**Servo-driven electric cylinder, 80 mm stroke**

**Who and why**
- Small machine builders and labs buy it from our catalogue for bench presses and positioning axes. They want pneumatic-cylinder simplicity with servo control.
- They add their own motor, switches and drive.

**Performance**
- 80 mm stroke at 250 mm/s, 2.55 kN working thrust; 5 kN peak in either direction.
- Repeats a position within ±0.02 mm.
- 15 million out-and-back cycles, pressing at working thrust over the last 10 mm.
- Carries an unguided 5 kg tool. Tools are tightened with up to 80 N m, with nothing outside holding the rod.
- Coasting into either end after a power failure does no damage.

**Must fit**
- Servo: 80 mm square, 750 W, 2.39 N m, 3,000 rpm; shaft 19 × 35 mm, pilot 70 mm, four M6 on a 90 mm circle.
- Machine frame: 50 mm seat for a pilot 3 mm high; four M8 bolts at 81 × 45 mm, at the rod end.
- Tool: M16 × 1.5 male thread, 25 mm long.
- Two magnetic switches, adjustable along the stroke, that drop into a T-slot 6.5 mm at the mouth, 8.5 mm inside and 4.5 mm deep.

**Limits**
- 360 mm from motor face to rod tip, retracted.
- 110 × 90 mm across, motor included.
- 4 kg without motor.

**Use and service**
- Indoors, in workshop dust.
- Motor fitted and drive regreased from outside, without opening the cylinder.

**Business**
- 1,200 a year.
- Works cost €230, catalogue price €520.
- We are a turning and milling shop. Dedicated tooling may cost €5,000 in all; one fitter assembles with hand tools and a small press.

The designer's answer:

**What the brief demands**

Working thrust at full speed is 2,550 N × 0.25 m/s = 638 W. The motor gives 750 W, so the drive must be 85% efficient overall. The structural case is 5 kN, pushing or pulling. The rod must also resist 80 N m from inside the housing.

**Getting 638 W out of 750 W**

1. **A ball screw turns the motor's rotation into thrust.** A sliding screw at about 40% efficiency would give only 1.2 kN at this speed. A 5 mm lead gives 3,000 / 60 × 5 = 250 mm/s and 2.39 × 2π × 0.85 / 0.005 = 2,553 N. A 10 mm lead would halve the thrust. The customer must cap the drive at 4.7 N m, which gives about 5 kN.

2. **The motor sits in line.** Beside the barrel, an 80 mm motor and a 62 mm housing would span at least 142 mm; the limit is 110 mm. In line, a jaw coupling 40 mm across and rated 17 N m joins the shafts directly.

3. **The screw is a rolled 16 × 5, grade C7.** A ground screw costs more, and repeatability doesn't need its lead accuracy. Over a 160 mm cycle with 10 mm of pressing, the cubic mean thrust is 2,550 × (10/160)^⅓ = 1,012 N. With a 10.9 kN nut and a load factor of 1.2, life is (10,900 / 1,214)³ × 5 km = 3,600 km, or 22 million cycles. A light preload removes the nut's end play.

**Holding 5 kN both ways**

4. **One bearing pair at the rear takes all the thrust.** The screw's front end runs inside the hollow rod, where no housing can reach it. Two 12 × 32 × 10 angular-contact bearings, back to back, therefore sit in the block. Pushing loads a threaded steel gland; pulling loads the block's shoulder. An acetal ring on the free end limits its wander inside the rod.

5. **The housing is four aluminium pieces in a row.** They are adapter, block, barrel and flange, joined by four M6 screws at each end of the barrel. Each screw carries 1,250 N at the limit, or 62 MPa on 20.1 mm². Spigots centre the joints and 3 mm dowels clock them. A steel barrel of the same shape would add about 1.5 kg and break the mass limit.

6. **The flange is 17 mm thick.** Half the load acts 16.5 mm inside the mounting bolts: 2,500 × 16.5 = 41 N m. Across the wiper groove 24 mm of width remains, so stress is 41,250 / (24 × 17² / 6) = 36 MPa.

**One profile for guide, switches and bolts**

7. **The barrel is a 6063 extrusion, 62 mm square.** Milling it from solid would cut the same grooves 1,200 times a year. A die-casting mould would exceed the tooling budget, and the bore would still need machining. One extrusion die gives both T-slots, both keyways and the screw ports. The bore is then finished to 50 H7.

8. **Two bronze keys stop rotation.** They sit in the piston and slide in the keyways. If one key takes all 80 N m, its flank sees about 73 MPa in the barrel and 92 MPa in the piston. Their play lets the rod turn 1°, which is 5 / 360 = 0.014 mm of stroke.

9. **The rod is a chromed C45 tube, 30 mm across.** Its smallest loaded section is the thread relief, 24.6 mm outside and 20 mm inside: 5,000 / 161 = 31 MPa. A bronze bush in the flange and two PTFE rings on the piston guide it. At full stroke a 5 kg tool with its centre at the rod's tip puts 49 × 179 / 66 = 133 N on the bush, or 0.22 MPa; each 10 mm further out adds about 7 N.

**Ends, air and grease**

10. **Polyurethane rings cushion both ends.** They begin 3 mm outside the stroke. The rear one can give 5.5 mm before metal meets, the front one 5 mm. Stopping from 250 mm/s in 2.5 mm needs 12.5 m/s² from the drive.

11. **The barrel breathes through a filter.** The rod displaces 707 mm² × 250 mm/s. Through the block's 3 mm drilling that is 25 m/s. Holes in the piston and support ring connect the inner spaces. A wiper keeps dust off the bush.

12. **Grease goes straight to the balls.** A nipple that merely fills the barrel would miss the nut. The drive parks the rod at 67 ±1 mm; an acetal shoe on the nut then covers the nipple's port and leads grease inside. The nut is ordered with its grease port in one flat.

13. **A covered slot reaches the coupling.** It is 40 × 17 mm, and a hex key tightens both hubs through it. Left open, its 17 mm would let a finger through to a coupling turning at 3,000 rpm. A 2 mm aluminium plate therefore closes it, held by two M4 screws. Plate and screw heads stand 6 mm proud of the adapter; taking them off leaves the barrel shut.

The cylinder has no cables or hoses of its own. Switch leads lie in the T-slots; motor cables go straight to the motor.

**Making 1,200 a year**

- Adapter and flange: milled 6061-T6, anodised. The adapter's recess and register share one set-up, as do the flange's spigot and bush seat.
- Block: turned from square 6061-T6 bar, drilled and anodised; bearing seat, spigots and gland thread share one chucking.
- Barrel: extruded, sawn, port tapped, then bored so that the port's burr goes, and anodised.
- Slot cover: milled from 2 mm 6061-T6 sheet, drilled and anodised.
- Piston: turned and milled 6061-T6.
- Rod, plug, gland, sleeve and collar: turned C45. The rod is ground and chromed; the sleeve is hardened and ground for its seal.
- Support ring: turned acetal. Grease shoe: milled acetal. Keys: milled phosphor bronze.
- Bumpers: cut from polyurethane tube.
- Bought: screw and nut, bearings, locknut, coupling, bush, seals, wear rings, magnet, breather, nipple and fasteners.

**Assembly from the screw outward**

1. Press dowels and rear bumper into the block; seat the bearings from the rear.
2. Press the seal into the gland, screw it home and lock it.
3. Bolt the piston to the nut without taking the nut off its screw. Add keys, wear rings and magnet.
4. Fit the support ring and clip. Lock the plug into the rod, drive the rod into the piston by the plug's slot and lock it. Press in the grease shoe.
5. Add the collar, pass the screw through the bearings, then fit sleeve, locknut and coupling.
6. Slide on the barrel; add the adapter, long screws and slot cover.
7. Fit the flange with its bush, bumper and wiper, then breather and nipple. Grease at 67 mm.

For service, the flange comes off forward for the wiper and bush.

**Check against the brief**

- Stroke and speed: met, 80 mm and 250 mm/s.
- Working thrust: to be measured. It needs 85% efficiency overall; a ball screw at 90% gives 2.70 kN, which leaves 150 N for seal, bearing and preload drag and for friction at wiper, bush, piston rings and keys. These must be added up before release.
- 5 kN peak: the stresses above are low, with 36 MPa in a flange that yields at about 240 MPa. The screws' 62 MPa leaves out tightening preload, still to be worked out; a proof test and the supplier's bearing rating must confirm the 5 kN.
- Repeatability: to be tested. Key play uses 0.014 mm.
- Life: 22 million cycles calculated for the nut; its ratings and the bearings' life need confirming, and seals and keys need testing. Under full thrust all the way, nut life falls to about 225 km.
- 5 kg tool: low bush pressure; wear to be tested.
- 80 N m tightening: the keys carry it by calculation, as barrel and piston yield at about 170 and 240 MPa against 73 and 92 MPa; the screwed joint between barrel and flange is to be tested. Slackening a tool relies on thread lock and the rod's set screw; to be tested.
- Coasting into an end: to be tested. The bumpers are not rated for a motor that drives on at full speed, so the customer's drive must stop on the end switches.
- Motor, frame, tool and switch interfaces: met in their nominal sizes: 70 mm recess, four M6 on 90 mm and 19 mm hub; 50 × 3 mm pilot and 9 mm holes at 81 × 45 mm; M16 × 1.5 tapped 25 mm deep; T-slots 6.5, 8.5 and 4.5 mm. Left to general tolerance, the frame pilot could come out too large for its 50 mm seat, so it is finished to 50 h7: 50.00 mm at most, after anodising.
- Length: met, 325 mm of 360 mm. Across: met, 100 × 86 mm within 110 × 90 mm.
- Mass: estimated at 3.4 to 3.65 kg; to be weighed.
- Dust: to be tested. The cover over the coupling slot lies flat on the adapter, without a gasket.
- Motor fitting and regreasing from outside: provided. Greasing needs the exact parking position and the special nut port, which the supplier must confirm.
- Works cost and tooling: not costed, so the €520 price isn't shown either. Parts, labour and die must be priced against €230 and €5,000 before release. The rolled screw, the single extrusion die and catalogue parts serve them.
- Assembly by one fitter: planned for hand tools and a small press; to be tried.

The screw doesn't lock itself, so a vertical load needs a motor brake.

design.py (build123d, millimetres) builds the pieces and their assembly, and ends with product, the parts list, where each made piece names the folder of its shop programs. Its other words: bodies: what moves as one, the first standing still; joins: how the copies of a body hold; joints: a tree, each at 0 in the pose drawn; flexible: thin and springy; stops: copies that meet at the end of a range; couples: gears, screws, belts and cables; order: each copy with the way it comes from, and how far; show: about six seconds of the product at work; stands: false if it is held, hung or bolted down; mounted: what a wall, door or bench holds; part_of: the larger machine; carries: the load of its use; yearly: how many are made in a year; spec: the ratings, loads, sizes and flows of such a product; drives: what moves each axis; tools: tool points with their payload; unit: two parts of one bought reducer or screw; tolerances: datums, sizes and fits that matter, by piece. Part 1 of 2:

FILE: design.py
"""Inline ball-screw cylinder with front flange, 80 mm stroke, for an 80 mm servo motor.

Each piece is built about the cylinder's axis: z toward the rod's tip, y up.
"""
from math import cos, radians, sin, sqrt, tan

from build123d import *


# Ratings
STROKE, OVERTRAVEL, LEAD = 80, 3, 5
MOTOR_NM, THRUST_N, LIMIT_N = 2.39, 2550, 5000  # 750 W at 3000 rpm, 250 mm/s

# Housing
SIDE, SIDE_R = 62, 4.5
EDGE = 0.5  # edge break and lead-in
SEAM = 0.3  # small edge break
BORE = 50  # H7 in barrel and adapter
SPIGOT_D = BORE - 0.04
TIE_SQUARE, TIE_CLEAR, TIE_CBORE, TIE_THREAD = 48, 6.6, 11, 18  # M6 housing screws
REAR_SCREW_L, FRONT_SCREW_L = 70, 25
DOWEL_D, DOWEL_L, DOWEL_PRESS, DOWEL_CLEAR = 3, 10, 2.98, 3.3  # reamed tight in one piece, drilled free in the other
ADAPTER_DOWEL, BARREL_DOWEL = (26, 14), (26, -14)  # they clock the housing's three joints
DOWEL_HOLE, DOWEL_DRILL = DOWEL_L / 2 + 1, DOWEL_D - 0.2
GLAND_LOCK_L, ROD_LOCK_L, LOCKNUT_LOCK_L = 14, 10, 5  # set screws M6, M5 and M4
PITCH = {4: 0.7, 5: 0.8, 6: 1}
FINE = 1.5  # pitch of the gland, rod and plug threads; the first two are under a diameter long, and bear less than 30 MPa of shear at the limit load
POINT = 140  # carbide drills

# Motor adapter
ADAPTER_SIDE, ADAPTER_L, ADAPTER_R, ADAPTER_BORE = 80, 78, 5, 55
SLOT_L, SLOT_W = 40, 17
COVER_L, COVER_W, COVER_T, COVER_R, COVER_PITCH = 62, 25, 2, 3, 52  # plate over the slot
COVER_SCREW_D, COVER_SCREW_L, COVER_THREAD, COVER_CLEAR = 4, 8, 7, 4.5
ADAPTER_WALL, ADAPTER_GRIP = 8, 24  # front wall; length under the screw heads
MOTOR_PILOT, MOTOR_RECESS, MOTOR_PCD, MOTOR_THREAD = 70, 4, 90, 15  # 80 mm servo flange: 70 H7, 4 x M6 on 90
MOTOR_SHAFT = 19  # 80 mm servo shaft, 19 x 35

# Bearing block
BLOCK_L, LOCK_Z, BREATHER_Z = 32, 9, 27.5
BLOCK_REAR, BLOCK_FRONT = 5, 8  # spigots
REGISTER_D, REGISTER_BAND = BORE - 0.01, [-0.015, 0.01]  # the rear spigot, 50 h7, centres the motor on the screw; it and the adapter's bore are masked in anodising
BEARING_BORE, BEARING_D, BEARING_W, BEARING_Z = 12, 32, 10, 14  # 7201 B pair, back to back
SEAT_START, SEAT_END = BEARING_Z - 1, BEARING_Z + 2 * BEARING_W
RELIEF_D, RELIEF_L, WALL_BORE = 27, 1, 19  # the shoulder bears on the outer ring only
GLAND_THREAD, GLAND_TAPPED, GLAND_RELIEF_D = 36, 10, 36.5  # the thread is full to its end, and runs out into a relief
VENT_D, VENT_Y, BREATHER_THREAD = 3, 21, 8

# Barrel
BARREL_L = 180
FLUTES, FLUTE_PITCH, FLUTE_W, FLUTE_DEPTH, FLUTE_FLANK = 6, 6, 3.4, 0.6, 60
PANEL_W, NOTCH_DEPTH, LOBE_R, LOBE_AT = 36, 2.5, 5, 25
GROOVE_X, GROOVE_MOUTH, GROOVE_W, GROOVE_DEPTH, GROOVE_LIP = 14, 6.5, 8.5, 4.5, 1.2  # T-grooves for the limit switches
WINDOW_L, WINDOW_R = 42, 3.5  # lips milled away, where a switch drops in
DIE_R, BORE_STOCK = 0.4, 0.3  # the die's least radius; what it leaves a side for boring
KEYWAY_W, KEYWAY_TO = 8.5, 27.8  # as extruded; the keys' play is 1 degree, or 0.014 of stroke
NIPPLE_Z = BARREL_L / 2
NIPPLE_THREAD, NIPPLE_PITCH = 8, 1
PORT_CONE_D, PORT_CONE_DEPTH = 9.8, 6.6  # a 45 degree back chamfer keeps the thread's end away from the wear rings

# Front flange
FLANGE_H, FLANGE_T, FLANGE_R, PILOT_D, PILOT_L = 100, 17, 4, 50, 3
PILOT_BAND = [-0.025, 0]  # 50 h7 after anodising, for the frame's seat
MOUNT_X, MOUNT_Y, MOUNT_D = 45, 81, 9  # the frame's mounting pattern
FLANGE_SPIGOT, FLANGE_CBORE = 4, 6.5
BOSS_D, BOSS_L = 37, 4  # holds the bush's rear end, and the front bumper is stretched over it
BUSH_D, BUSH_L, BUSH_STOP = 34, 20, 31  # H7 seat
BUSH_BORE, BUSH_TIGHT = 30.05, 0.045  # 30 E7 x 34 r7 as sold; pressed in on a 30.02 sizing mandrel, it leaves the chromed rod 0.06 of play
BUSH_Z = -FLANGE_SPIGOT - BOSS_L
WIPER_D, WIPER_W, WIPER_LIP, WIPER_MOUTH = 38, 5, 1.5, 34  # groove of a 30 x 38 x 5 / 6.5 wiper
WIPER_Z = FLANGE_T + PILOT_L - WIPER_LIP - WIPER_W

# Bumpers of 95 Shore A: bore, outside, length. The rear one can give 5.5 before metal meets, the front one 5
REAR_BUMPER, FRONT_BUMPER = (19, 27.8, 11), (36, 42, 9)
BUMPER_SEAT_D, BUMPER_SEAT, BUMPER_UNDERCUT = 27, 2, 15  # the undercut seat keeps the greasy rear bumper off the screw

# Gland, sleeve, collar and locknut
GLAND_L, GLAND_THREAD_L, GLAND_NOSE, GLAND_TIP, GLAND_TIP_L, GLAND_BORE = 18.5, 10, 33, 31.6, 2, 19
GLAND_PIN, GLAND_PIN_PCD, GLAND_PIN_DEPTH = 4, 27, 4  # for a face spanner
SEAL_D, SEAL_W, SEAL_SEAT = 26, 4, 4.5
SLEEVE_D, SLEEVE_L, COLLAR_L = 18, 19, 4
LOCKNUT_D, LOCKNUT_L = 22, 8

# Ball screw 1605 with a DIN 69051 flanged nut of 3.8 loaded turns
SCREW_D, RACE_L, RACE_R, RACE_AT = 16, 140, 1.65, 8.2
JOURNAL_D, JOURNAL_L, LOCK_THREAD_L, DRIVE_D, DRIVE_L = BEARING_BORE - 0.01, 41, 10.5, 10, 17
TAIL_D, TAIL_L, CLIP_GROOVE, CLIP_T = 7.94, 16, 6, 0.7
NUT_D, NUT_L, NUT_FLANGE, NUT_FLATS, NUT_FLANGE_T, NUT_PCD = 28, 38, 48, 40, 10, 38
NUT_PORT, NUT_PORT_L, NUT_PORT_Z = 5, 6, NUT_FLANGE_T / 2  # the nut is ordered with this plain grease port in one flat, in place of the stock M6 port on its rim
NUT_SCREW_L, NUT_SCREW_HEAD = 20, 3.5  # DIN 7984
KEY_W, KEY_L, KEY_SUNK = 3, 12, 1.8  # DIN 6885 A

# Jaw coupling 40 x 50
COUPLING_D, HUB_L, SPIDER_T, SPIDER_GAP, LEG_W, SPIDER_CORE = 40, 17, 12, 2, 7, 25
CLAMP_X, CLAMP_Z, CLAMP_SEAT, CLAMP_L = 14.5, 9, 5, 16
SCREW_TURN = 115  # the motor hub's clamp screw looks out through the slot; a turn of 50 degrees brings the other hub's there

# Piston
PISTON_D, PISTON_L, NUT_SEAT_L, ROD_PILOT, ROD_PILOT_END, PISTON_RELIEF = 49.4, 54, 31, 25, 38, 3
RING_GROOVE, RING_T, RING_W, RING_Z = 47, 1.45, 8, (2, 38)
NECK_D, NECK_L, MAGNET_D, MAGNET_L = 43.9, 6.5, 49, 4  # the magnet lies outside the front bumper, and 2.5 behind the face that meets it
GUIDE_L, GUIDE_W, GUIDE_H, GUIDE_Z, GUIDE_FLOOR, GUIDE_TIGHT = 26, 8, 5.3, 24, 22, 0.03
AIR_D, AIR_MOUTH, AIR_MOUTH_L = 4, 5, 9
VENT_Z, ROD_LOCK_Z, NUT_THREAD = 29, 34.5, 12

# Grease shoe: it covers the nipple's port at the greasing position, and leads into the nut's own port
SHOE_L, SHOE_W, SHOE_CORNER, SHOE_SHIFT = 13, 16, 1, 2  # its middle lies behind its stem
SHOE_R = BORE / 2 - 0.1
SHOE_H = SHOE_R - NUT_FLATS / 2
SHOE_STEM, SHOE_STEM_L, GREASE_D, GREASE_MOUTH = NUT_PORT + 0.08, 4, 2.5, 4.5

# Rod and plug
ROD_D, ROD_OUT, ROD_CHAMFER = 29.92, 18, 1  # 30 f7 with 0.02 of hard chrome a side
ROD_BORE, ROD_THREAD, ROD_NOSE_L, ROD_SHOULDER, ROD_RELIEF = 20, 27, 9, 22.5, 3  # the bore is H8, true to the pilot
ROD_NOSE, PISTON_RELIEF_D = ROD_PILOT - 0.03, ROD_THREAD + 0.5
PLUG_L, PLUG_HEAD, PLUG_HEAD_L, PLUG_THREAD, PLUG_TAIL, PLUG_TAIL_L, PLUG_RELIEF = 38, 26, 5, 24, 19.6, 6, 3
PLUG_HEAD_D, PLUG_SLOT, PLUG_SLOT_DEPTH = PLUG_HEAD - 0.1, 4, 3
ROD_TAPPED, ROD_CORE_L = 35, 39
END_THREAD, END_TAPPED, END_DRILLED = 16, 25, 30  # rod end M16 x 1.5
UNDERCUT = 2.4  # a thread relief lies this much under the major diameter

# Support ring: it slides in the rod and floats on the screw's tail
SUPPORT_D, SUPPORT_BORE, SUPPORT_L, SUPPORT_HUB, SUPPORT_HUB_L = 19.85, 8, 12, 12, 2
SUPPORT_AIR, SUPPORT_AIR_PCD = 2, 14.6
CLIP_Z = RACE_L + SUPPORT_L + 0.3

# Brass fittings
FITTING_AF, BREATHER_H, BREATHER_HEX, BREATHER_TURN, FILTER_D, NIPPLE_H, FUNNEL_D = 12, 7, 3.5, 35, 9, 4.5, 10.4
GRAIN_R = 0.8
FILTER_SEAT, BREATHER_STEM, NIPPLE_STEM = 3, 6, 5.5

# Stations along the axis, from the motor face
AXIS_H = FLANGE_H / 2
X_BLOCK = ADAPTER_L
X_BARREL = X_BLOCK + BLOCK_L
X_FLANGE = X_BARREL + BARREL_L
X_TIP = X_FLANGE + FLANGE_T + ROD_OUT
X_BEARING = X_BLOCK + BEARING_Z
X_RACE = X_BLOCK + SEAT_END + COLLAR_L
X_SCREW_END = X_RACE - JOURNAL_L - LOCK_THREAD_L - DRIVE_L
X_LOCKNUT = X_BEARING - SLEEVE_L - LOCKNUT_L
X_SPIDER = X_SCREW_END - SPIDER_GAP - SPIDER_T
X_COUPLING = X_SPIDER - SPIDER_GAP - HUB_L
X_REAR_BUMPER = X_BARREL + BLOCK_FRONT - BUMPER_SEAT
X_NUT = X_REAR_BUMPER + REAR_BUMPER[2] + OVERTRAVEL
X_PISTON = X_NUT + NUT_FLANGE_T
X_ROD = X_PISTON + PISTON_L - ROD_SHOULDER
ROD_L = X_TIP - X_ROD
GREASE_AT = X_BARREL + NIPPLE_Z - (X_NUT + NUT_PORT_Z - SHOE_SHIFT)  # the stroke at which the shoe stands under the nipple


def polar(r, angles):
    return [(r * cos(radians(a)), r * sin(radians(a))) for a in angles]


def corners(width, height):
    return [(i * width / 2, k * height / 2) for i, k in ((1, 1), (-1, 1), (-1, -1), (1, -1))]


DIAGONALS = (45, 135, 225, 315)
TIES = corners(TIE_SQUARE, TIE_SQUARE)
MOUNTS = corners(MOUNT_X, MOUNT_Y)
MOTOR_HOLES = polar(MOTOR_PCD / 2, DIAGONALS)
COVER_SCREWS = [(-COVER_PITCH / 2, 0), (COVER_PITCH / 2, 0)]
NUT_SCREWS = polar(NUT_PCD / 2, DIAGONALS)
AIR_HOLES = polar(NUT_PCD / 2, (0, 180))  # in line with the two spare holes of the nut's flange
GLAND_PINS = polar(GLAND_PIN_PCD / 2, DIAGONALS)
SUPPORT_HOLES = polar(SUPPORT_AIR_PCD / 2, DIAGONALS)
WINDOWS = [(GROOVE_X, 0), (-GROOVE_X, BARREL_L)]  # groove, and the end at which it is opened


def half_section(points):
    """The face that a round piece is revolved from: (diameter, z) points."""
    with BuildSketch(Plane.XZ) as section:
        with BuildLine():
            Polyline([(d / 2, z) for d, z in points], close=True)
        make_face()
    return section.sketch


def ring_section(bore, d, length, edge):
    return half_section([(bore + 2 * edge, 0), (d - 2 * edge, 0), (d, edge), (d, length - edge), (d - 2 * edge, length),
                         (bore + 2 * edge, length), (bore, length - edge), (bore, edge)])


def cone(d):
    """Length of a drill's point."""
    return d / 2 / tan(radians(POINT / 2))


def core_depth(d, depth):
    """A blind thread is drilled three pitches deeper."""
    return depth + 3 * PITCH[d]


def hole(steps, lead=SEAM, pointed=True):
    """A stepped hole that runs from its mouth toward -z: (diameter, depth) steps."""
    points, top = [(0, 0), (steps[0][0] + 2 * lead, 0)], lead
    for d, depth in steps:
        points += [(d, -top), (d, -depth)]
        top = depth
    with BuildPart() as tool:
        revolve(half_section(list(dict.fromkeys(points)) + [(0, -top - pointed * cone(d))]), Axis.Z)
    return tool.part


def tapped(d, depth):
    return hole([(d, depth), (d - PITCH[d], core_depth(d, depth))])


def dowel_seat():
    return hole([(DOWEL_PRESS, DOWEL_HOLE), (DOWEL_DRILL, DOWEL_HOLE + 1)])


def seat_floor(mouth):
    """Diameter at the floor of a bumper's undercut seat."""
    return mouth + 2 * (BUMPER_SEAT - SEAM) * tan(radians(BUMPER_UNDERCUT))


def on_front(z, points):
    return [Pos(x, y, z) for x, y in points]


def on_rear(z, points):
    return [Pos(x, y, z) * Rot(180, 0, 0) for x, y in points]


def on_side(angle, r, z):
    """A place on the outside that looks outward: 90 is the top, 180 the near side. Its x runs along the axis."""
    out = (*polar(1, [angle])[0], 0)
    return Location(Plane(Vector(out) * r + Vector(0, 0, z), x_dir=(0, 0, 1), z_dir=out))


def end_edges(part):
    faces = part.faces().sort_by(Axis.Z)
    return faces[0].outer_wire().edges(), faces[-1].outer_wire().edges()


# Made pieces

def make_adapter():
    wall_z = ADAPTER_L - ADAPTER_WALL
    with BuildPart() as adapter:
        with BuildSketch():
            RectangleRounded(ADAPTER_SIDE, ADAPTER_SIDE, ADAPTER_R)
        extrude(amount=ADAPTER_L)
        rear, front = end_edges(adapter.part)
        chamfer(rear + front, EDGE)
        revolve(half_section([
            (0, 0), (MOTOR_PILOT + 2 * EDGE, 0), (MOTOR_PILOT, EDGE), (MOTOR_PILOT, MOTOR_RECESS), (ADAPTER_BORE, MOTOR_RECESS),
            (ADAPTER_BORE, wall_z), (BORE, wall_z), (BORE, ADAPTER_L - EDGE), (BORE + 2 * EDGE, ADAPTER_L), (0, ADAPTER_L)]), Axis.Z, mode=Mode.SUBTRACT)
        with BuildSketch(Plane(on_side(180, ADAPTER_SIDE / 2, ADAPTER_L / 2))):  # a key reaches the coupling here, once the slot's cover is off
            SlotOverall(SLOT_L, SLOT_W)
        extrude(amount=-ADAPTER_SIDE / 2, mode=Mode.SUBTRACT)
        chamfer(adapter.faces().sort_by(Axis.X)[0].inner_wires()[0].edges(), EDGE)
        with Locations(on_rear(0, TIES)):
            add(hole([(TIE_CBORE, ADAPTER_L - ADAPTER_GRIP), (TIE_CLEAR, ADAPTER_L)], lead=0), mode=Mode.SUBTRACT)
        with Locations(on_rear(0, MOTOR_HOLES)):
            add(tapped(6, MOTOR_THREAD), mode=Mode.SUBTRACT)
        with Locations([on_side(180, ADAPTER_SIDE / 2, ADAPTER_L / 2) * place for place in on_front(0, COVER_SCREWS)]):
            add(tapped(COVER_SCREW_D, COVER_THREAD), mode=Mode.SUBTRACT)
        with Locations(on_front(ADAPTER_L, [ADAPTER_DOWEL])):
            add(hole([(DOWEL_CLEAR, DOWEL_HOLE)]), mode=Mode.SUBTRACT)
    return adapter.part


def make_slot_cover():
    """It keeps fingers off the coupling. Its x runs along the axis and z outward."""
    with BuildPart() as cover:
        with BuildSketch():
            RectangleRounded(COVER_L, COVER_W, COVER_R)
            with Locations(COVER_SCREWS):
                Circle(COVER_CLEAR / 2, mode=Mode.SUBTRACT)
        extrude(amount=COVER_T)
        lower, upper = end_edges(cover.part)
        chamfer(lower + upper, SEAM)
    return cover.part


def make_block():
    rear, front = -BLOCK_REAR, BLOCK_L + BLOCK_FRONT
    relief, bumper = rear + GLAND_TAPPED, BUMPER_SEAT_D
    with BuildPart() as block:
        with BuildSketch():
            RectangleRounded(SIDE, SIDE, SIDE_R)
        extrude(amount=BLOCK_L)
        rear_edges, front_edges = end_edges(block.part)
        chamfer(rear_edges + front_edges, SEAM)
        revolve(half_section([
            (0, rear), (REGISTER_D - 2 * EDGE, rear), (REGISTER_D, rear + EDGE), (REGISTER_D, 0), (SPIGOT_D, 0),
            (SPIGOT_D, front - EDGE), (SPIGOT_D - 2 * EDGE, front), (0, front)]), Axis.Z)
        revolve(half_section([
            (0, rear), (GLAND_THREAD + 2 * SEAM, rear), (GLAND_THREAD, rear + SEAM), (GLAND_THREAD, relief), (GLAND_RELIEF_D, relief),
            (GLAND_RELIEF_D, SEAT_START), (BEARING_D + 2 * EDGE, SEAT_START), (BEARING_D, SEAT_START + EDGE), (BEARING_D, SEAT_END),
            (RELIEF_D, SEAT_END), (RELIEF_D, SEAT_END + RELIEF_L), (WALL_BORE, SEAT_END + RELIEF_L), (WALL_BORE, front - BUMPER_SEAT),
            (seat_floor(bumper), front - BUMPER_SEAT), (bumper, front - SEAM), (bumper + 2 * SEAM, front), (0, front)]), Axis.Z, mode=Mode.SUBTRACT)
        with Locations(on_front(BLOCK_L, TIES)):
            Hole(TIE_CLEAR / 2, BLOCK_L)
        with Locations(on_rear(0, [ADAPTER_DOWEL]) + on_front(BLOCK_L, [BARREL_DOWEL])):
            add(dowel_seat(), mode=Mode.SUBTRACT)
        with Locations(on_side(180, SIDE / 2, LOCK_Z)):  # M6 set screw that locks the gland
            add(hole([(6, (SIDE - BEARING_D) / 2)], lead=EDGE), mode=Mode.SUBTRACT)
        with Locations(on_side(90, SIDE / 2, BREATHER_Z)):
            add(tapped(6, BREATHER_THREAD), mode=Mode.SUBTRACT)
        with Locations(on_front(front, [(0, VENT_Y)])):  # air way from the barrel to the breather
            add(hole([(VENT_D, front - BREATHER_Z)]), mode=Mode.SUBTRACT)
    return block.part


def barrel_section():
    """The extrusion: switch grooves on top, fluted sides, keyways in the bore and four screw ports."""
    half = SIDE / 2
    notch = LOBE_AT - sqrt(LOBE_R ** 2 - (LOBE_R - NOTCH_DEPTH) ** 2)
    with BuildSketch() as relief:  # what one fluted side lacks of the square
        with BuildLine():
            Polyline((half, LOBE_AT), (half + 1, LOBE_AT), (half + 1, PANEL_W / 2), (half, PANEL_W / 2), (half - NOTCH_DEPTH, notch))
            RadiusArc((half, LOBE_AT), (half - NOTCH_DEPTH, notch), LOBE_R)
        make_face()
        mirror(about=Plane.XZ)
        with Locations((half, 0)), GridLocations(0, FLUTE_PITCH, 1, FLUTES):
            Trapezoid(FLUTE_W + 2 * FLUTE_DEPTH / tan(radians(FLUTE_FLANK)), 2 * FLUTE_DEPTH, FLUTE_FLANK, rotation=90)
    with BuildSketch() as section:
        RectangleRounded(SIDE, SIDE, SIDE_R)
        with PolarLocations(0, 3, start_angle=180, angular_range=270):
            add(relief.sketch, mode=Mode.SUBTRACT)
        for x, _ in WINDOWS:
            with Locations((x, half - (GROOVE_DEPTH + GROOVE_LIP) / 2)):
                RectangleRounded(GROOVE_W, GROOVE_DEPTH - GROOVE_LIP, DIE_R, mode=Mode.SUBTRACT)
            with Locations((x, half)):
                Rectangle(GROOVE_MOUTH, GROOVE_DEPTH, mode=Mode.SUBTRACT)
        RectangleRounded(2 * KEYWAY_TO, KEYWAY_W, DIE_R, mode=Mode.SUBTRACT)
        Circle(BORE / 2 - BORE_STOCK, mode=Mode.SUBTRACT)
        with Locations(TIES):
            Circle((6 - PITCH[6]) / 2, mode=Mode.SUBTRACT)
    return section.sketch


def make_barrel():
    with BuildPart() as barrel:
        extrude(barrel_section(), amount=BARREL_L, dir=(0, 0, 1))
        revolve(half_section([(0, 0), (BORE + 2 * EDGE, 0), (BORE, EDGE), (BORE, BARREL_L - EDGE), (BORE + 2 * EDGE, BARREL_L), (0, BARREL_L)]), Axis.Z, mode=Mode.SUBTRACT)
        with BuildSketch(Plane.XZ.offset(-SIDE / 2)):
            with Locations(WINDOWS):
                RectangleRounded(GROOVE_W, 2 * WINDOW_L, WINDOW_R)
        extrude(amount=GROOVE_DEPTH / 2, mode=Mode.SUBTRACT)
        with Locations(on_rear(0, TIES) + on_front(BARREL_L, TIES)):
            add(hole([(6, TIE_THREAD)], pointed=False), mode=Mode.SUBTRACT)
        with Locations(on_rear(0, [BARREL_DOWEL]) + on_front(BARREL_L, [BARREL_DOWEL])):
            add(hole([(DOWEL_CLEAR, DOWEL_HOLE)]), mode=Mode.SUBTRACT)
        with Locations(on_side(90, SIDE / 2, NIPPLE_Z)):
            add(hole([(NIPPLE_THREAD, SIDE / 4)]), mode=Mode.SUBTRACT)
        with Locations(on_side(90, SIDE / 2 - PORT_CONE_DEPTH, NIPPLE_Z)):
            Cone(PORT_CONE_D / 2, 0, PORT_CONE_D / 2, align=(Align.CENTER, Align.CENTER, Align.MIN), mode=Mode.SUBTRACT)
    return barrel.part


def make_flange():
    rear, front = -FLANGE_SPIGOT, FLANGE_T + PILOT_L
    with BuildPart() as flange:
        with BuildSketch():
            RectangleRounded(SIDE, FLANGE_H, FLANGE_R)
        extrude(amount=FLANGE_T)
        rear_edges, front_edges = end_edges(flange.part)
        chamfer(rear_edges + front_edges, SEAM)
        revolve(half_section([
            (0, BUSH_Z), (BOSS_D - 2 * EDGE, BUSH_Z), (BOSS_D, BUSH_Z + EDGE), (BOSS_D, rear),
            (SPIGOT_D - 2 * EDGE, rear), (SPIGOT_D, rear + EDGE), (SPIGOT_D, 0), (PILOT_D, 0),
            (PILOT_D, front - EDGE), (PILOT_D - 2 * EDGE, front), (0, front)]), Axis.Z)
        revolve(half_section([
            (0, BUSH_Z), (BUSH_D + 2 * EDGE, BUSH_Z), (BUSH_D, BUSH_Z + EDGE),
            (BUSH_D, BUSH_Z + BUSH_L), (BUSH_STOP, BUSH_Z + BUSH_L), (BUSH_STOP, WIPER_Z), (WIPER_D, WIPER_Z), (WIPER_D, WIPER_Z + WIPER_W),
            (WIPER_MOUTH, WIPER_Z + WIPER_W), (WIPER_MOUTH, front - EDGE), (WIPER_MOUTH + 2 * EDGE, front), (0, front)]), Axis.Z, mode=Mode.SUBTRACT)
        with Locations(on_front(FLANGE_T, MOUNTS) + on_rear(0, MOUNTS)):  # mounting holes, 81 x 45
            CounterSinkHole(MOUNT_D / 2, MOUNT_D / 2 + SEAM, FLANGE_T, counter_sink_angle=90)
        with Locations(on_front(FLANGE_T, TIES)):
            add(hole([(TIE_CBORE, FLANGE_CBORE), (TIE_CLEAR, FLANGE_T)]), mode=Mode.SUBTRACT)
        with Locations(on_rear(0, [BARREL_DOWEL])):
            add(dowel_seat(), mode=Mode.SUBTRACT)
    return flange.part


def make_piston():
    neck, relief = PISTON_L - NECK_L, ROD_PILOT_END + PISTON_RELIEF
    with BuildPart() as piston:
        revolve(half_section([
            (NUT_D + 2 * EDGE, 0), (PISTON_D - 2 * EDGE, 0), (PISTON_D, EDGE), (PISTON_D, neck - EDGE), (PISTON_D - 2 * EDGE, neck), (NECK_D, neck),
            (NECK_D, PISTON_L - SEAM), (NECK_D - 2 * SEAM, PISTON_L), (ROD_THREAD + 2 * SEAM, PISTON_L), (ROD_THREAD, PISTON_L - SEAM), (ROD_THREAD, relief),
            (PISTON_RELIEF_D, relief), (PISTON_RELIEF_D, ROD_PILOT_END), (ROD_PILOT, ROD_PILOT_END), (ROD_PILOT, NUT_SEAT_L),
            (NUT_D, NUT_SEAT_L), (NUT_D, EDGE)]), Axis.Z)
        with BuildSketch(*[Plane.XY.offset(z) for z in RING_Z]):
            Circle(PISTON_D / 2)
            Circle(RING_GROOVE / 2, mode=Mode.SUBTRACT)
        extrude(amount=RING_W, mode=Mode.SUBTRACT)
        with BuildSketch(*[Plane(on_side(angle, GUIDE_FLOOR, GUIDE_Z)) for angle in (0, 180)]):
            SlotOverall(GUIDE_L, GUIDE_W)
        extrude(amount=GUIDE_H, mode=Mode.SUBTRACT)
        with Locations(on_rear(0, NUT_SCREWS)):
            add(tapped(5, NUT_THREAD), mode=Mode.SUBTRACT)
        with Locations(on_rear(0, AIR_HOLES)):  # air passes from one side of the piston to the other
            add(hole([(AIR_MOUTH, AIR_MOUTH_L)], lead=0), mode=Mode.SUBTRACT)
            Hole(AIR_D / 2, PISTON_L)
        with Locations([on_side(angle, GUIDE_FLOOR, VENT_Z) for angle in (0, 180)]):  # the rod's inside breathes into those two holes
            Hole(VENT_D / 2, GUIDE_FLOOR)
        with Locations(on_side(270, PISTON_D / 2, ROD_LOCK_Z)):  # M5 set screw that locks the rod
            Hole(5 / 2, PISTON_D / 2)
    return piston.part


def make_guide_key():
    with BuildPart() as key:
        with BuildSketch():
            SlotOverall(GUIDE_L, GUIDE_W + GUIDE_TIGHT)
        extrude(amount=GUIDE_H)
        lower, upper = end_edges(key.part)
        chamfer(lower + upper, SEAM)
    return key.part


def make_grease_shoe():
    """Its origin is the mouth of the nut's port; x runs along the axis and z outward."""
    with BuildPart() as shoe:
        with BuildSketch():
            with Locations((-SHOE_SHIFT, 0)):
                RectangleRounded(SHOE_L, SHOE_W, SHOE_CORNER)
        extrude(amount=SHOE_H + 1)
        with BuildSketch(Plane.YZ):  # its crown follows the barrel's bore
            with Locations((0, SHOE_H - SHOE_R)):
                Circle(SHOE_R)
        extrude(amount=SHOE_L, both=True, mode=Mode.INTERSECT)
        revolve(half_section([(0, 0), (SHOE_STEM, 0), (SHOE_STEM, SEAM - SHOE_STEM_L), (SHOE_STEM - 2 * SEAM, -SHOE_STEM_L), (0, -SHOE_STEM_L)]), Axis.Z)
        with Locations((0, 0, SHOE_H)):
            CounterSinkHole(GREASE_D / 2, GREASE_MOUTH / 2, counter_sink_angle=90)
    return shoe.part


def make_rod():
    relief, under, head = ROD_SHOULDER - ROD_RELIEF, ROD_THREAD - UNDERCUT, ROD_L - PLUG_HEAD_L
    core = PLUG_THREAD - FINE
    with BuildPart() as rod:
        revolve(half_section([
            (ROD_BORE + 2 * EDGE, 0), (ROD_NOSE - 2 * EDGE, 0), (ROD_NOSE, EDGE), (ROD_NOSE, ROD_NOSE_L), (ROD_THREAD, ROD_NOSE_L + 1), (ROD_THREAD, relief),
            (under, relief), (under, ROD_SHOULDER), (ROD_D, ROD_SHOULDER), (ROD_D, ROD_L - ROD_CHAMFER), (ROD_D - 2 * ROD_CHAMFER, ROD_L),
            (PLUG_HEAD + 2 * SEAM, ROD_L), (PLUG_HEAD, ROD_L - SEAM), (PLUG_HEAD, head), (PLUG_THREAD, head), (PLUG_THREAD, ROD_L - ROD_TAPPED),
            (core, ROD_L - ROD_TAPPED), (core, ROD_L - ROD_CORE_L), (ROD_BORE, ROD_L - ROD_CORE_L), (ROD_BORE, EDGE)]), Axis.Z)
    return rod.part


def make_rod_plug():
    """It goes into the loose rod with high-strength thread lock, and its slot then drives the rod into the piston. Its origin is the rod's end face."""
    head, under, tail = PLUG_HEAD_D, PLUG_THREAD - UNDERCUT, PLUG_TAIL_L - PLUG_L
    relief = -PLUG_HEAD_L - PLUG_RELIEF
    with BuildPart() as plug:
        revolve(half_section([
            (0, 0), (head - 2 * SEAM, 0), (head, -SEAM), (head, -PLUG_HEAD_L), (under, -PLUG_HEAD_L), (under, relief), (PLUG_THREAD, relief),
            (PLUG_THREAD, tail + 1), (PLUG_THREAD - 2, tail), (PLUG_TAIL, tail), (PLUG_TAIL, EDGE - PLUG_L), (PLUG_TAIL - 2 * EDGE, -PLUG_L), (0, -PLUG_L)]), Axis.Z)
        add(hole([(END_THREAD, END_TAPPED), (END_THREAD - FINE, END_DRILLED)], lead=EDGE), mode=Mode.SUBTRACT)
        Box(PLUG_HEAD, PLUG_SLOT, 2 * PLUG_SLOT_DEPTH, mode=Mode.SUBTRACT)  # driver slot
    return plug.part


def make_gland():
    tip, seat = GLAND_L - GLAND_TIP_L, GLAND_L - SEAL_SEAT
    with BuildPart() as gland:
        revolve(half_section([
            (GLAND_BORE + 2 * SEAM, 0), (GLAND_THREAD - 2, 0), (GLAND_THREAD, 1), (GLAND_THREAD, GLAND_THREAD_L - 1), (GLAND_NOSE, GLAND_THREAD_L + EDGE),
            (GLAND_NOSE, tip), (GLAND_TIP, tip), (GLAND_TIP, GLAND_L - SEAM), (GLAND_TIP - 2 * SEAM, GLAND_L),
            (SEAL_D + 2 * SEAM, GLAND_L), (SEAL_D, GLAND_L - SEAM), (SEAL_D, seat), (GLAND_BORE, seat), (GLAND_BORE, SEAM)]), Axis.Z)
        with Locations(on_rear(0, GLAND_PINS)):
            add(hole([(GLAND_PIN, GLAND_PIN_DEPTH)], lead=0), mode=Mode.SUBTRACT)
    return gland.part


def make_seal_sleeve():
    with BuildPart() as sleeve:
        revolve(ring_section(BEARING_BORE, SLEEVE_D, SLEEVE_L, SEAM), Axis.Z)
    return sleeve.part


def make_thrust_collar():
    with BuildPart() as collar:
        revolve(ring_section(BEARING_BORE, SLEEVE_D, COLLAR_L, SEAM), Axis.Z)
    return collar.part


def make_support_ring():
    with BuildPart() as ring:
        revolve(half_section([
            (SUPPORT_BORE + 2 * SEAM, 0), (SUPPORT_HUB, 0), (SUPPORT_HUB, SUPPORT_HUB_L), (SUPPORT_D - 2 * EDGE, SUPPORT_HUB_L), (SUPPORT_D, SUPPORT_HUB_L + EDGE),
            (SUPPORT_D, SUPPORT_L - EDGE), (SUPPORT_D - 2 * EDGE, SUPPORT_L), (SUPPORT_BORE, SUPPORT_L), (SUPPORT_BORE, SEAM)]), Axis.Z)
        with Locations(on_front(SUPPORT_L, SUPPORT_HOLES)):  # air holes
            Hole(SUPPORT_AIR / 2, SUPPORT_L)
    return ring.part


def tube(bore, d, length):
    with BuildPart() as ring:
        with BuildSketch():
            Circle(d / 2)
            Circle(bore / 2, mode=Mode.SUBTRACT)
        extrude(amount=length)
    return ring.part


def make_rear_bumper():
    return tube(*REAR_BUMPER)


def make_front_bumper():
    return tube(*FRONT_BUMPER)


# Bought pieces

def make_ball_screw():
    """Its origin is the shoulder behind the raceway."""
    # It is drawn at its nominal diameter, and the rolled groove stops half a turn short of running out
    thread, drive = -JOURNAL_L - LOCK_THREAD_L, -JOURNAL_L - LOCK_THREAD_L - DRIVE_L
    groove, end = CLIP_Z, RACE_L + TAIL_L
    with BuildPart() as turn:
        with BuildSketch(Plane.XZ):
            with Locations((RACE_AT, 0)):
                Circle(RACE_R)
        sweep(path=Edge.make_helix(LEAD, LEAD, RACE_AT), is_frenet=True)
    with BuildPart() as screw:
        Cylinder(SCREW_D / 2, RACE_L, rotation=(0, 0, 90), align=(Align.CENTER, Align.CENTER, Align.MIN))
        for k in range(RACE_L // LEAD - 1):
            with Locations((0, 0, (k + 0.5) * LEAD)):
                add(turn.part, mode=Mode.SUBTRACT)
        revolve(half_section([
            (0, drive), (DRIVE_D - 2 * EDGE, drive), (DRIVE_D, drive + EDGE), (DRIVE_D, thread), (BEARING_BORE - 2 * EDGE, thread), (BEARING_BORE, thread + EDGE),
            (BEARING_BORE, -JOURNAL_L), (JOURNAL_D, -JOURNAL_L), (JOURNAL_D, 0), (0, 0)]), Axis.Z)
        revolve(half_section([
            (0, RACE_L), (TAIL_D, RACE_L), (TAIL_D, groove), (CLIP_GROOVE, groove), (CLIP_GROOVE, groove + CLIP_T + 0.05), (TAIL_D, groove + CLIP_T + 0.05),
            (TAIL_D, end - EDGE), (TAIL_D - 2 * EDGE, end), (0, end)]), Axis.Z)
        with BuildSketch(Plane(on_side(0, DRIVE_D / 2 - KEY_SUNK, drive + DRIVE_L / 2))):
            SlotOverall(KEY_L, KEY_W)
        extrude(amount=KEY_W, mode=Mode.SUBTRACT)
    return screw.part


def make_ball_nut():
    with BuildPart() as nut:
        with BuildSketch():
            Circle(NUT_FLANGE / 2)
            Rectangle(NUT_FLANGE, NUT_FLATS, mode=Mode.INTERSECT)
            with Locations(NUT_SCREWS + AIR_HOLES):
                Circle(5.5 / 2, mode=Mode.SUBTRACT)
        extrude(amount=NUT_FLANGE_T)
        revolve(half_section([(0, 0), (NUT_D - 0.03, 0), (NUT_D - 0.03, NUT_L - EDGE), (NUT_D - 2 * EDGE, NUT_L), (0, NUT_L)]), Axis.Z)
        revolve(half_section([  # bore, with the wipers' recesses
            (0, 0), (21, 0), (21, EDGE), (SCREW_D + 0.1, EDGE), (SCREW_D + 0.1, NUT_L - EDGE), (21, NUT_L - EDGE), (21, NUT_L), (0, NUT_L)]), Axis.Z, mode=Mode.SUBTRACT)
        with Locations(on_front(0, [(0, -10)]) + on_front(NUT_L, [(0, -10)])):  # ball return inserts, one in each end
            Cylinder(2.5, 2 * EDGE, mode=Mode.SUBTRACT)
        with Locations(on_side(90, NUT_FLATS / 2, NUT_PORT_Z)):  # the grease port opens on the ball track, between the wipers
            add(hole([(NUT_PORT, NUT_PORT_L), (GREASE_D, NUT_FLATS / 2)]), mode=Mode.SUBTRACT)
    return nut.part


def make_bearing_inner():
    with BuildPart() as ring:
        revolve(ring_section(BEARING_BORE, 18.4, BEARING_W, SEAM), Axis.Z)
    return ring.part


def make_bearing_outer():
    # Balls and cage are drawn as one ring with it
    with BuildPart() as ring:
        revolve(ring_section(25.5, BEARING_D, BEARING_W, SEAM), Axis.Z)
        with Locations((0, 0, 1)):
            add(tube(18.5, 26, BEARING_W - 2))
    return ring.part


def make_locknut():
    with BuildPart() as nut:
        revolve(ring_section(BEARING_BORE, LOCKNUT_D, LOCKNUT_L, SEAM), Axis.Z)
        with BuildSketch():
            with PolarLocations(LOCKNUT_D / 2, 4, start_angle=45):  # hook spanner slots
                Rectangle(4, 3)
        extrude(amount=LOCKNUT_L, mode=Mode.SUBTRACT)
        with Locations(on_side(90, LOCKNUT_D / 2, LOCKNUT_L / 2)):  # its set screw presses a brass pad on the thread; the pad is left off
            Hole(4 / 2, LOCKNUT_D / 2)
    return nut.part


def spider_outline(core):
    with BuildSketch() as star:
        Circle(core / 2)
        with PolarLocations(0, 3, start_angle=30, angular_range=180):
            Rectangle(COUPLING_D + 2, LEG_W)
    return star.sketch


def coupling_hub(bore, keyed):
    with BuildPart() as hub:
        revolve(ring_section(bore, COUPLING_D, HUB_L, EDGE), Axis.Z)
        with BuildSketch(Plane.XY.offset(HUB_L)):  # three jaws
            with PolarLocations(0, 3, start_angle=60):
                Polygon((0, 0), *polar(COUPLING_D, (-30, 30)), align=None)
            Circle(COUPLING_D / 2 - EDGE, mode=Mode.INTERSECT)
            add(spider_outline(SPIDER_CORE + 0.4), mode=Mode.SUBTRACT)
        extrude(amount=SPIDER_GAP + SPIDER_T)
        Box(COUPLING_D, 1.5, HUB_L - 2.5, align=(Align.MIN, Align.CENTER, Align.MIN), mode=Mode.SUBTRACT)  # clamp slit
        with Locations((2, 0, HUB_L - 2.5)):  # cross slit that frees the clamp
            Box(COUPLING_D, COUPLING_D, 1, align=(Align.MIN, Align.CENTER, Align.CENTER), mode=Mode.SUBTRACT)
        with Locations(Pos(CLAMP_X, COUPLING_D / 2, CLAMP_Z) * Rot(-90, 0, 0)):
            add(hole([(9, COUPLING_D / 2 - CLAMP_SEAT), (5.5, COUPLING_D / 2), (5, COUPLING_D)], lead=0), mode=Mode.SUBTRACT)
        if keyed:
            Box(bore / 2 + 1.4, KEY_W, HUB_L, align=(Align.MAX, Align.CENTER, Align.MIN), mode=Mode.SUBTRACT)
    return hub.part


def make_motor_hub():
    return coupling_hub(MOTOR_SHAFT, keyed=False)


def make_screw_hub():
    return coupling_hub(DRIVE_D, keyed=True)


def make_spider():
    with BuildPart() as spider:
        with BuildSketch():
            add(spider_outline(SPIDER_CORE))
            Circle(COUPLING_D / 2 - EDGE, mode=Mode.INTERSECT)
            Circle((MOTOR_SHAFT + 1) / 2, mode=Mode.SUBTRACT)
        extrude(amount=SPIDER_T)
        with Locations((0, 0, SPIDER_T / 2)), PolarLocations(16, 6, start_angle=30):  # nubs that space the hubs
            Cylinder(2, SPIDER_T + 2 * SPIDER_GAP)
    return spider.part


def make_key():
    with BuildPart() as key:
        with BuildSketch():
            SlotOverall(KEY_L, KEY_W)
        extrude(amount=KEY_W)
    return key.part


def make_bush():
    with BuildPart() as bush:
        revolve(ring_section(BUSH_BORE, BUSH_D + BUSH_TIGHT, BUSH_L, 0.4), Axis.Z)  # drawn free
    return bush.part


def make_wiper():
    """Two lips: one keeps grease in, one scrapes dirt off. It is drawn free; rod and groove squeeze it by 14%."""
    lip, top = 29, WIPER_W + WIPER_LIP
    with BuildPart() as wiper:
        revolve(half_section([(lip, 0), (32, 0), (33, 2), (35, 2), (36, 0), (WIPER_D + 0.4, 0), (WIPER_D, 2), (WIPER_D, WIPER_W), (WIPER_MOUTH - 0.4, WIPER_W), (31, top), (lip, top), (31, 3)]), Axis.Z)
    return wiper.part


def make_lip_seal():
    """It is drawn free; sleeve and gland squeeze it by 12%."""
    with BuildPart() as seal:
        revolve(half_section([(19, 0), (SEAL_D + 0.2, 0), (SEAL_D + 0.2, SEAL_W), (24, SEAL_W), (24, 1.2), (21, 1.2), (21, 3.6), (18.8, 3.6), (SLEEVE_D - 0.9, 2.8)]), Axis.Z)
    return seal.part


def make_wear_ring():
    with BuildPart() as ring:
        add(tube(RING_GROOVE, RING_GROOVE + 2 * RING_T, RING_W - 0.2))
        Box(BORE, 2, RING_W, rotation=(0, 0, 45), align=(Align.MIN, Align.CENTER, Align.MIN), mode=Mode.SUBTRACT)  # split
    return ring.part


def make_magnet():
    return tube(NECK_D + 0.1, MAGNET_D, MAGNET_L)


def make_breather():
    top, d = BREATHER_H, FITTING_AF - 0.4
    with BuildPart() as breather:
        with BuildSketch():
            RegularPolygon(FITTING_AF / 2, 6, major_radius=False)
        extrude(amount=BREATHER_HEX)
        revolve(half_section([(0, 0), (14, 0), (14, BREATHER_HEX - 0.7), (d, BREATHER_HEX), (0, BREATHER_HEX)]), Axis.Z, mode=Mode.INTERSECT)
        revolve(half_section([(0, -BREATHER_STEM), (5, -BREATHER_STEM), (6, EDGE - BREATHER_STEM), (6, 0), (d, 0), (d, top), (0, top)]), Axis.Z)
        fillet(breather.edges().sort_by(Axis.Z)[-1], 1.1)  # rolled rim
        with Locations((0, 0, top)):
            add(hole([(FILTER_D, FILTER_SEAT), (VENT_D, top + BREATHER_STEM)], lead=0), mode=Mode.SUBTRACT)
    return breather.part


def make_breather_filter():
    """A disc of sintered bronze grains."""
    top = FILTER_SEAT - 0.3
    grains = [(0, 0), *(p for ring in (1, 2, 3) for p in polar(1.25 * ring, range(0, 360, 60 // ring)))]
    with BuildPart() as disc:
        Cylinder(FILTER_D / 2, top, align=(Align.CENTER, Align.CENTER, Align.MIN))
        with Locations(on_front(top + 0.2 - GRAIN_R, grains)):
            Sphere(GRAIN_R)
    return disc.part


def make_nipple():
    # A sprung ball shuts its bore; ball and spring are left off
    with BuildPart() as nipple:
        with BuildSketch():
            RegularPolygon(FITTING_AF / 2, 6, major_radius=False)
        extrude(amount=NIPPLE_H)
        revolve(half_section([(0, 0), (13.4, 0), (13.4, NIPPLE_H - 1.3), (FUNNEL_D + 0.6, NIPPLE_H), (0, NIPPLE_H)]), Axis.Z, mode=Mode.INTERSECT)
        revolve(half_section([(0, -NIPPLE_STEM), (NIPPLE_THREAD - 2 * EDGE, -NIPPLE_STEM), (NIPPLE_THREAD, EDGE - NIPPLE_STEM), (NIPPLE_THREAD, 0), (0, 0)]), Axis.Z)
        revolve(half_section([(0, -NIPPLE_STEM), (3.5, -NIPPLE_STEM), (3.5, 0), (2, 0), (2, 1), (FUNNEL_D, NIPPLE_H), (0, NIPPLE_H)]), Axis.Z, mode=Mode.SUBTRACT)
    return nipple.part


def make_cap_screw(d, length):
    """ISO 4762."""
    head, key = {4: (7, 3), 5: (8.5, 4), 6: (10, 5)}[d]
    with BuildPart() as screw:
        revolve(half_section([(0, -length), (d - 1.2, -length), (d, 0.6 - length), (d, 0), (head, 0), (head, 0.9 * d), (head - 0.2 * d, d), (0, d)]), Axis.Z)
        with BuildSketch(Plane.XY.offset(d)):
            RegularPolygon(key / 2, 6, major_radius=False)
        extrude(amount=-0.55 * d, mode=Mode.SUBTRACT)
    return screw.part


def make_nut_screw():
    """DIN 7984 M5: its low head leaves the rear bumper room to work."""
    with BuildPart() as screw:
        revolve(half_section([
            (0, -NUT_SCREW_L), (3.8, -NUT_SCREW_L), (5, 0.6 - NUT_SCREW_L), (5, 0), (8.5, 0), (8.5, NUT_SCREW_HEAD - SEAM), (8.5 - 2 * SEAM, NUT_SCREW_HEAD), (0, NUT_SCREW_HEAD)]), Axis.Z)
        with BuildSketch(Plane.XY.offset(NUT_SCREW_HEAD)):
            RegularPolygon(3 / 2, 6, major_radius=False)
        extrude(amount=-2.7, mode=Mode.SUBTRACT)
    return screw.part


def make_set_screw(d, length):
    """ISO 4026."""
    with BuildPart() as screw:
        revolve(half_section([(0, -length), (d - 1.2, -length), (d, 0.6 - length), (d, -0.3), (d - 0.6, 0), (0, 0)]), Axis.Z)
        with BuildSketch():
            RegularPolygon(d / 4, 6, major_radius=False)
        extrude(amount=-0.6 * d, mode=Mode.SUBTRACT)
    return screw.part


def make_dowel():
    with BuildPart() as pin:
        Cylinder(DOWEL_D / 2, DOWEL_L, align=(Align.CENTER, Align.CENTER, Align.MIN))
        chamfer(pin.edges().filter_by(GeomType.CIRCLE), SEAM)
    return pin.part


def make_clip():
    """DIN 6799."""
    with BuildPart() as clip:
        with BuildSketch():
            Circle(6)
            Circle(CLIP_GROOVE / 2, mode=Mode.SUBTRACT)
            Rectangle(6, 5.2, align=(Align.MIN, Align.CENTER), mode=Mode.SUBTRACT)
        extrude(amount=CLIP_T)
    return clip.part


def station(x, turn=0):
    """A piece's frame on the cylinder's axis, x from the motor face."""
    return Location(Plane((x, 0, AXIS_H), x_dir=(0, 1, 0), z_dir=(1, 0, 0))) * Rot(0, 0, turn)

MOTOR_HUB_AT = station(X_COUPLING, SCREW_TURN)
SCREW_HUB_AT = station(X_SCREW_END + HUB_L, SCREW_TURN + 180) * Rot(180, 0, 0)
CLAMP_AT = Pos(CLAMP_X, CLAMP_SEAT, CLAMP_Z) * Rot(-90, 0, 0)

if __name__ == "__main__":
    inner, outer, wear_ring, guide_key, dowel = make_bearing_inner(), make_bearing_outer(), make_wear_ring(), make_guide_key(), make_dowel()
    rear_screw, front_screw = make_cap_screw(6, REAR_SCREW_L), make_cap_screw(6, FRONT_SCREW_L)
    nut_screw, clamp_screw = make_nut_screw(), make_cap_screw(5, CLAMP_L)
    cover_screw = make_cap_screw(COVER_SCREW_D, COVER_SCREW_L)
    assembly = Compound(children=[
        station(0) * make_adapter(),  # Motor adapter-1
        station(X_BLOCK) * make_block(),  # Bearing block-1
        station(X_BARREL) * make_barrel(),  # Barrel-1
        station(X_FLANGE) * make_flange(),  # Front flange-1
        station(0) * on_side(180, ADAPTER_SIDE / 2, ADAPTER_L / 2) * make_slot_cover(),  # Slot cover-1
        *[station(0) * on_side(180, ADAPTER_SIDE / 2 + COVER_T, ADAPTER_L / 2) * place * cover_screw for place in on_front(0, COVER_SCREWS)],  # Cover screw
        *[station(0) * place * rear_screw for place in on_rear(ADAPTER_L - ADAPTER_GRIP, TIES)],  # Rear screw
        *[station(X_FLANGE) * place * front_screw for place in on_front(FLANGE_T - FLANGE_CBORE, TIES)],  # Front screw
        *[station(x) * Pos(*at, -DOWEL_L / 2) * dowel for x, at in ((X_BLOCK, ADAPTER_DOWEL), (X_BARREL, BARREL_DOWEL), (X_FLANGE, BARREL_DOWEL))],  # Dowel
        station(X_BLOCK) * on_side(90, SIDE / 2, BREATHER_Z) * Rot(0, 0, BREATHER_TURN) * make_breather(),  # Breather-1
        station(X_BLOCK) * on_side(90, SIDE / 2 + BREATHER_H - FILTER_SEAT, BREATHER_Z) * make_breather_filter(),  # Breather filter-1
        station(X_BARREL) * on_side(90, SIDE / 2, NIPPLE_Z) * make_nipple(),  # Grease nipple-1
        *[station(X_BEARING + k * BEARING_W) * outer for k in range(2)],  # Bearing outer ring
        *[station(X_BEARING + k * BEARING_W) * inner for k in range(2)],  # Bearing inner ring
        station(X_BEARING - GLAND_L) * make_gland(),  # Gland-1
        station(X_BEARING - SEAL_SEAT) * make_lip_seal(),  # Lip seal-1
        station(X_BLOCK) * on_side(180, GLAND_NOSE / 2 + GLAND_LOCK_L, LOCK_Z) * make_set_screw(6, GLAND_LOCK_L),  # Gland set screw-1
        station(X_REAR_BUMPER) * make_rear_bumper(),  # Rear bumper-1
        station(X_FLANGE - FLANGE_SPIGOT - FRONT_BUMPER[2]) * make_front_bumper(),  # Front bumper-1
        station(X_FLANGE + BUSH_Z) * make_bush(),  # Rod bush-1
        station(X_FLANGE + WIPER_Z) * make_wiper(),  # Wiper-1
        station(X_RACE, SCREW_TURN) * make_ball_screw(),  # Ball screw-1
        station(X_RACE - COLLAR_L) * make_thrust_collar(),  # Thrust collar-1
        station(X_BEARING - SLEEVE_L) * make_seal_sleeve(),  # Seal sleeve-1
        station(X_LOCKNUT) * make_locknut(),  # Locknut-1
        station(X_LOCKNUT) * on_side(90, BEARING_BORE / 2 + LOCKNUT_LOCK_L, LOCKNUT_L / 2) * make_set_screw(4, LOCKNUT_LOCK_L),  # Locknut set screw-1
        station(X_SCREW_END, SCREW_TURN) * on_side(0, DRIVE_D / 2 - KEY_SUNK, DRIVE_L / 2) * make_key(),  # Key-1
        SCREW_HUB_AT * make_screw_hub(),  # Screw hub-1
        station(X_SPIDER, SCREW_TURN) * make_spider(),  # Spider-1
        MOTOR_HUB_AT * make_motor_hub(),  # Motor hub-1
        *[hub * CLAMP_AT * clamp_screw for hub in (SCREW_HUB_AT, MOTOR_HUB_AT)],  # Clamp screw
        station(X_RACE + RACE_L) * make_support_ring(),  # Support ring-1
        station(X_RACE + CLIP_Z, -90) * make_clip(),  # Clip-1
        station(X_NUT) * make_ball_nut(),  # Ball nut-1
        station(X_NUT) * on_side(90, NUT_FLATS / 2, NUT_PORT_Z) * make_grease_shoe(),  # Grease shoe-1
        station(X_PISTON) * make_piston(),  # Piston-1
        *[station(X_NUT) * place * nut_screw for place in on_rear(0, NUT_SCREWS)],  # Nut screw
        *[station(X_PISTON + z + 0.1, 180 * k) * wear_ring for k, z in enumerate(RING_Z)],  # Wear ring
        *[station(X_PISTON) * on_side(angle, GUIDE_FLOOR, GUIDE_Z) * guide_key for angle in (0, 180)],  # Guide key
        station(X_PISTON + PISTON_L - NECK_L) * make_magnet(),  # Magnet ring-1
        station(X_ROD) * make_rod(),  # Rod-1
        station(X_PISTON) * on_side(270, ROD_NOSE / 2 + ROD_LOCK_L, ROD_LOCK_Z) * make_set_screw(5, ROD_LOCK_L),  # Rod set screw-1
        station(X_TIP) * make_rod_plug(),  # Rod plug-1
    ])


def copies(name, count):
    return [f"{name}-{k + 1}" for k in range(count)]


def thread(male, d, pitch, start, end):
    return {"male": male, "d": d, "pitch": pitch, "from": list(start), "to": list(end)}


def axial(male, d, pitch, start, end):
    return thread(male, d, pitch, (0, 0, start), (0, 0, end))


def put(names, way, travel):
    return {"put": names if isinstance(names, list) else [names], "from": way, "travel": travel}


def outward(place):
    return [round(v, 4) for v in Plane(place).z_dir]


REAR, FRONT, UP, DOWN, NEAR, FAR = [-1, 0, 0], [1, 0, 0], [0, 0, 1], [0, 0, -1], [0, -1, 0], [0, 1, 0]
ANODISED = "anodised aluminium"
BALL_SCREW = ("ball screw SFS1605-3.8, C7, 225 long with machined ends and flanged nut, 10.9 kN dynamic, 24 kN static; "
              f"to order: light preload by oversize balls (2% of the dynamic rating, no end play); grease port {NUT_PORT} H9 x {NUT_PORT_L} in the middle of one flat, and none on the rim")
BEARING = "angular contact ball bearing 7201 B, 12 x 32 x 10, matched for back-to-back preload, greased"
COUPLING = "jaw coupling 40 x 50, clamp hubs 10 keyed and 19 plain, spider bored 20, 17 N m"
BREATHER = "flat sintered breather M6, 12 across flats"
CLAMP_THREAD = thread(False, 5, PITCH[5], (CLAMP_X, -0.75, CLAMP_Z), (CLAMP_X, -13, CLAMP_Z))
DEGREES_PER_MM = 360 / LEAD

# The cylinder leaves the shop without motor, encoder, brake and switches, so it has no drive, board or cable of its own.
# The customer's servo gives 2.39 N m and is capped at 4.7 N m, about the 5 kN limit. The screw doesn't lock itself:
# the motor holds the load, or its brake does. Two 24 V switches in the barrel's grooves trip just outside the stroke;
# from 250 mm/s the drive then stops within 2.5 of the 3 mm of overtravel. Either bumper bears the 5 kN limit, or the 8.4 J of a coasting drive,
# within 3.8 mm. They are not rated for a motor that drives on at full speed.
# Duty: the rated thrust is for the working part of a cycle. Pressing over 10 mm of each stroke, the nut lasts 3,600 km (L10, load factor 1.2);
# under that thrust all the way it lasts 225 km, so for long life the cubic mean thrust stays near 1 kN.
# Greasing: the drive parks the rod at GREASE_AT, 67 +-1 mm of stroke, with its tip 85 from the flange's face; the nipple then feeds the ball track.
# A tool is tightened in the rod's end with 80 N m at most: the bronze keys take that torque, and one alone bears it.
product = {
    "name": "Inline electric cylinder with front flange, 80 mm stroke",
    "yearly": 1200,
    "part_of": "servo press or positioning axis, whose motor turns the coupling",
    "pieces": {
        "Motor adapter": {"folder": "motor_adapter", "material": "aluminium 6061-T6", "finish": ANODISED},
        "Slot cover": {"folder": "slot_cover", "material": "aluminium 6061-T6", "finish": ANODISED},
        "Bearing block": {"folder": "bearing_block", "material": "aluminium 6061-T6", "finish": ANODISED,
                          "threads": [axial(False, GLAND_THREAD, FINE, -BLOCK_REAR, GLAND_TAPPED - BLOCK_REAR)]},
        "Barrel": {"folder": "barrel", "material": "aluminium 6063-T6", "finish": ANODISED},
        "Front flange": {"folder": "front_flange", "material": "aluminium 6061-T6", "finish": ANODISED},
        "Piston": {"folder": "piston", "material": "aluminium 6061-T6", "finish": "aluminium",
                   "threads": [axial(False, ROD_THREAD, FINE, PISTON_L, ROD_PILOT_END + PISTON_RELIEF)]},
        "Guide key": {"folder": "guide_key", "material": "phosphor bronze", "finish": "bronze"},
        "Grease shoe": {"folder": "grease_shoe", "material": "acetal (POM)", "finish": "white plastic"},
        "Rod": {"folder": "rod", "material": "steel C45", "finish": "chrome",
                "threads": [axial(True, ROD_THREAD, FINE, ROD_NOSE_L, ROD_SHOULDER - ROD_RELIEF), axial(False, PLUG_THREAD, FINE, ROD_L - PLUG_HEAD_L, ROD_L - ROD_TAPPED)]},
        "Rod plug": {"folder": "rod_plug", "material": "steel C45", "finish": "zinc steel",
                     "threads": [axial(True, PLUG_THREAD, FINE, PLUG_TAIL_L - PLUG_L, -PLUG_HEAD_L - PLUG_RELIEF), axial(False, END_THREAD, FINE, 0, -END_TAPPED)]},
        "Gland": {"folder": "gland", "material": "steel C45", "finish": "blackened steel", "threads": [axial(True, GLAND_THREAD, FINE, 0, GLAND_THREAD_L)]},
        "Seal sleeve": {"folder": "seal_sleeve", "material": "steel C45", "finish": "steel"},
        "Thrust collar": {"folder": "thrust_collar", "material": "steel C45", "finish": "blackened steel"},
        "Support ring": {"folder": "support_ring", "material": "acetal (POM)", "finish": "white plastic"},
        "Rear bumper": {"folder": "rear_bumper", "material": "TPU", "finish": "#d9a520 rubber"},
        "Front bumper": {"folder": "front_bumper", "material": "TPU", "finish": "#d9a520 rubber"},
        "Ball screw": {"bought": BALL_SCREW, "material": "steel", "finish": "steel", "grams": 250,
                       "threads": [axial(True, BEARING_BORE, 1, -JOURNAL_L - LOCK_THREAD_L, -JOURNAL_L)]},
        "Ball nut": {"bought": BALL_SCREW, "material": "steel", "finish": "steel", "grams": 170},
        "Bearing outer ring": {"bought": BEARING, "material": "steel", "finish": "steel", "grams": 25},
        "Bearing inner ring": {"bought": BEARING, "material": "steel", "finish": "steel", "grams": 11},
        "Locknut": {"bought": "precision bearing locknut M12 x 1, 22 x 8", "material": "steel", "finish": "blackened steel", "grams": 14,
                    "threads": [axial(False, BEARING_BORE, 1, 0, LOCKNUT_L), thread(False, 4, PITCH[4], (0, LOCKNUT_D / 2, LOCKNUT_L / 2), (0, BEARING_BORE / 2, LOCKNUT_L / 2))]},
        "Screw hub": {"bought": COUPLING, "material": "aluminium", "finish": "aluminium", "grams": 56, "threads": [CLAMP_THREAD]},
        "Motor hub": {"bought": COUPLING, "material": "aluminium", "finish": "aluminium", "grams": 47, "threads": [CLAMP_THREAD]},
        "Spider": {"bought": COUPLING, "material": "TPU", "finish": "#d2401e rubber", "grams": 8},
        "Key": {"bought": "parallel key DIN 6885 A 3 x 3 x 12", "material": "steel", "finish": "steel", "grams": 0.8},
        "Rod bush": {"bought": "oil-impregnated bronze bush 30 x 34 x 20, bore E7, outside r7", "material": "sintered bronze", "finish": "bronze", "grams": 27},
        "Wiper": {"bought": "double-lip polyurethane rod wiper 30 x 38 x 5 / 6.5", "material": "TPU", "finish": "#23408e rubber", "grams": 2},
        "Lip seal": {"bought": "radial shaft seal 18 x 26 x 4", "material": "rubber NBR", "finish": "black rubber", "grams": 2},
        "Wear ring": {"bought": "split guide ring 50 x 47 x 8, carbon-filled PTFE", "material": "PTFE", "finish": "dark grey plastic", "grams": 3.5, "flexible": True},
        "Magnet ring": {"bought": "bonded NdFeB magnet ring 49 x 44 x 4", "material": "magnet", "finish": "dark grey plastic", "grams": 9},
        "Breather": {"bought": BREATHER, "material": "brass", "finish": "brass", "grams": 6, "threads": [axial(True, 6, PITCH[6], 0, -BREATHER_STEM)]},
        "Breather filter": {"bought": BREATHER, "material": "sintered bronze", "finish": "brass", "grams": 1},
        "Grease nipple": {"bought": "brass funnel grease nipple M8 x 1, 12 across flats", "material": "brass", "finish": "brass", "grams": 5,
                          "threads": [axial(True, NIPPLE_THREAD, NIPPLE_PITCH, 0, -NIPPLE_STEM)]},
        "Rear screw": {"bought": f"ISO4762 M6x{REAR_SCREW_L}", "finish": "blackened steel"},
        "Front screw": {"bought": f"ISO4762 M6x{FRONT_SCREW_L}", "finish": "blackened steel"},
        "Nut screw": {"bought": f"low-head socket screw DIN 7984 M5x{NUT_SCREW_L}", "material": "steel", "finish": "blackened steel", "grams": 3.8,
                      "threads": [axial(True, 5, PITCH[5], 0, -NUT_SCREW_L)]},
        "Clamp screw": {"bought": f"ISO4762 M5x{CLAMP_L}", "finish": "blackened steel"},
        "Cover screw": {"bought": f"ISO4762 M{COVER_SCREW_D}x{COVER_SCREW_L}", "finish": "blackened steel"},
        "Gland set screw": {"bought": f"ISO4026 M6x{GLAND_LOCK_L}", "finish": "blackened steel"},
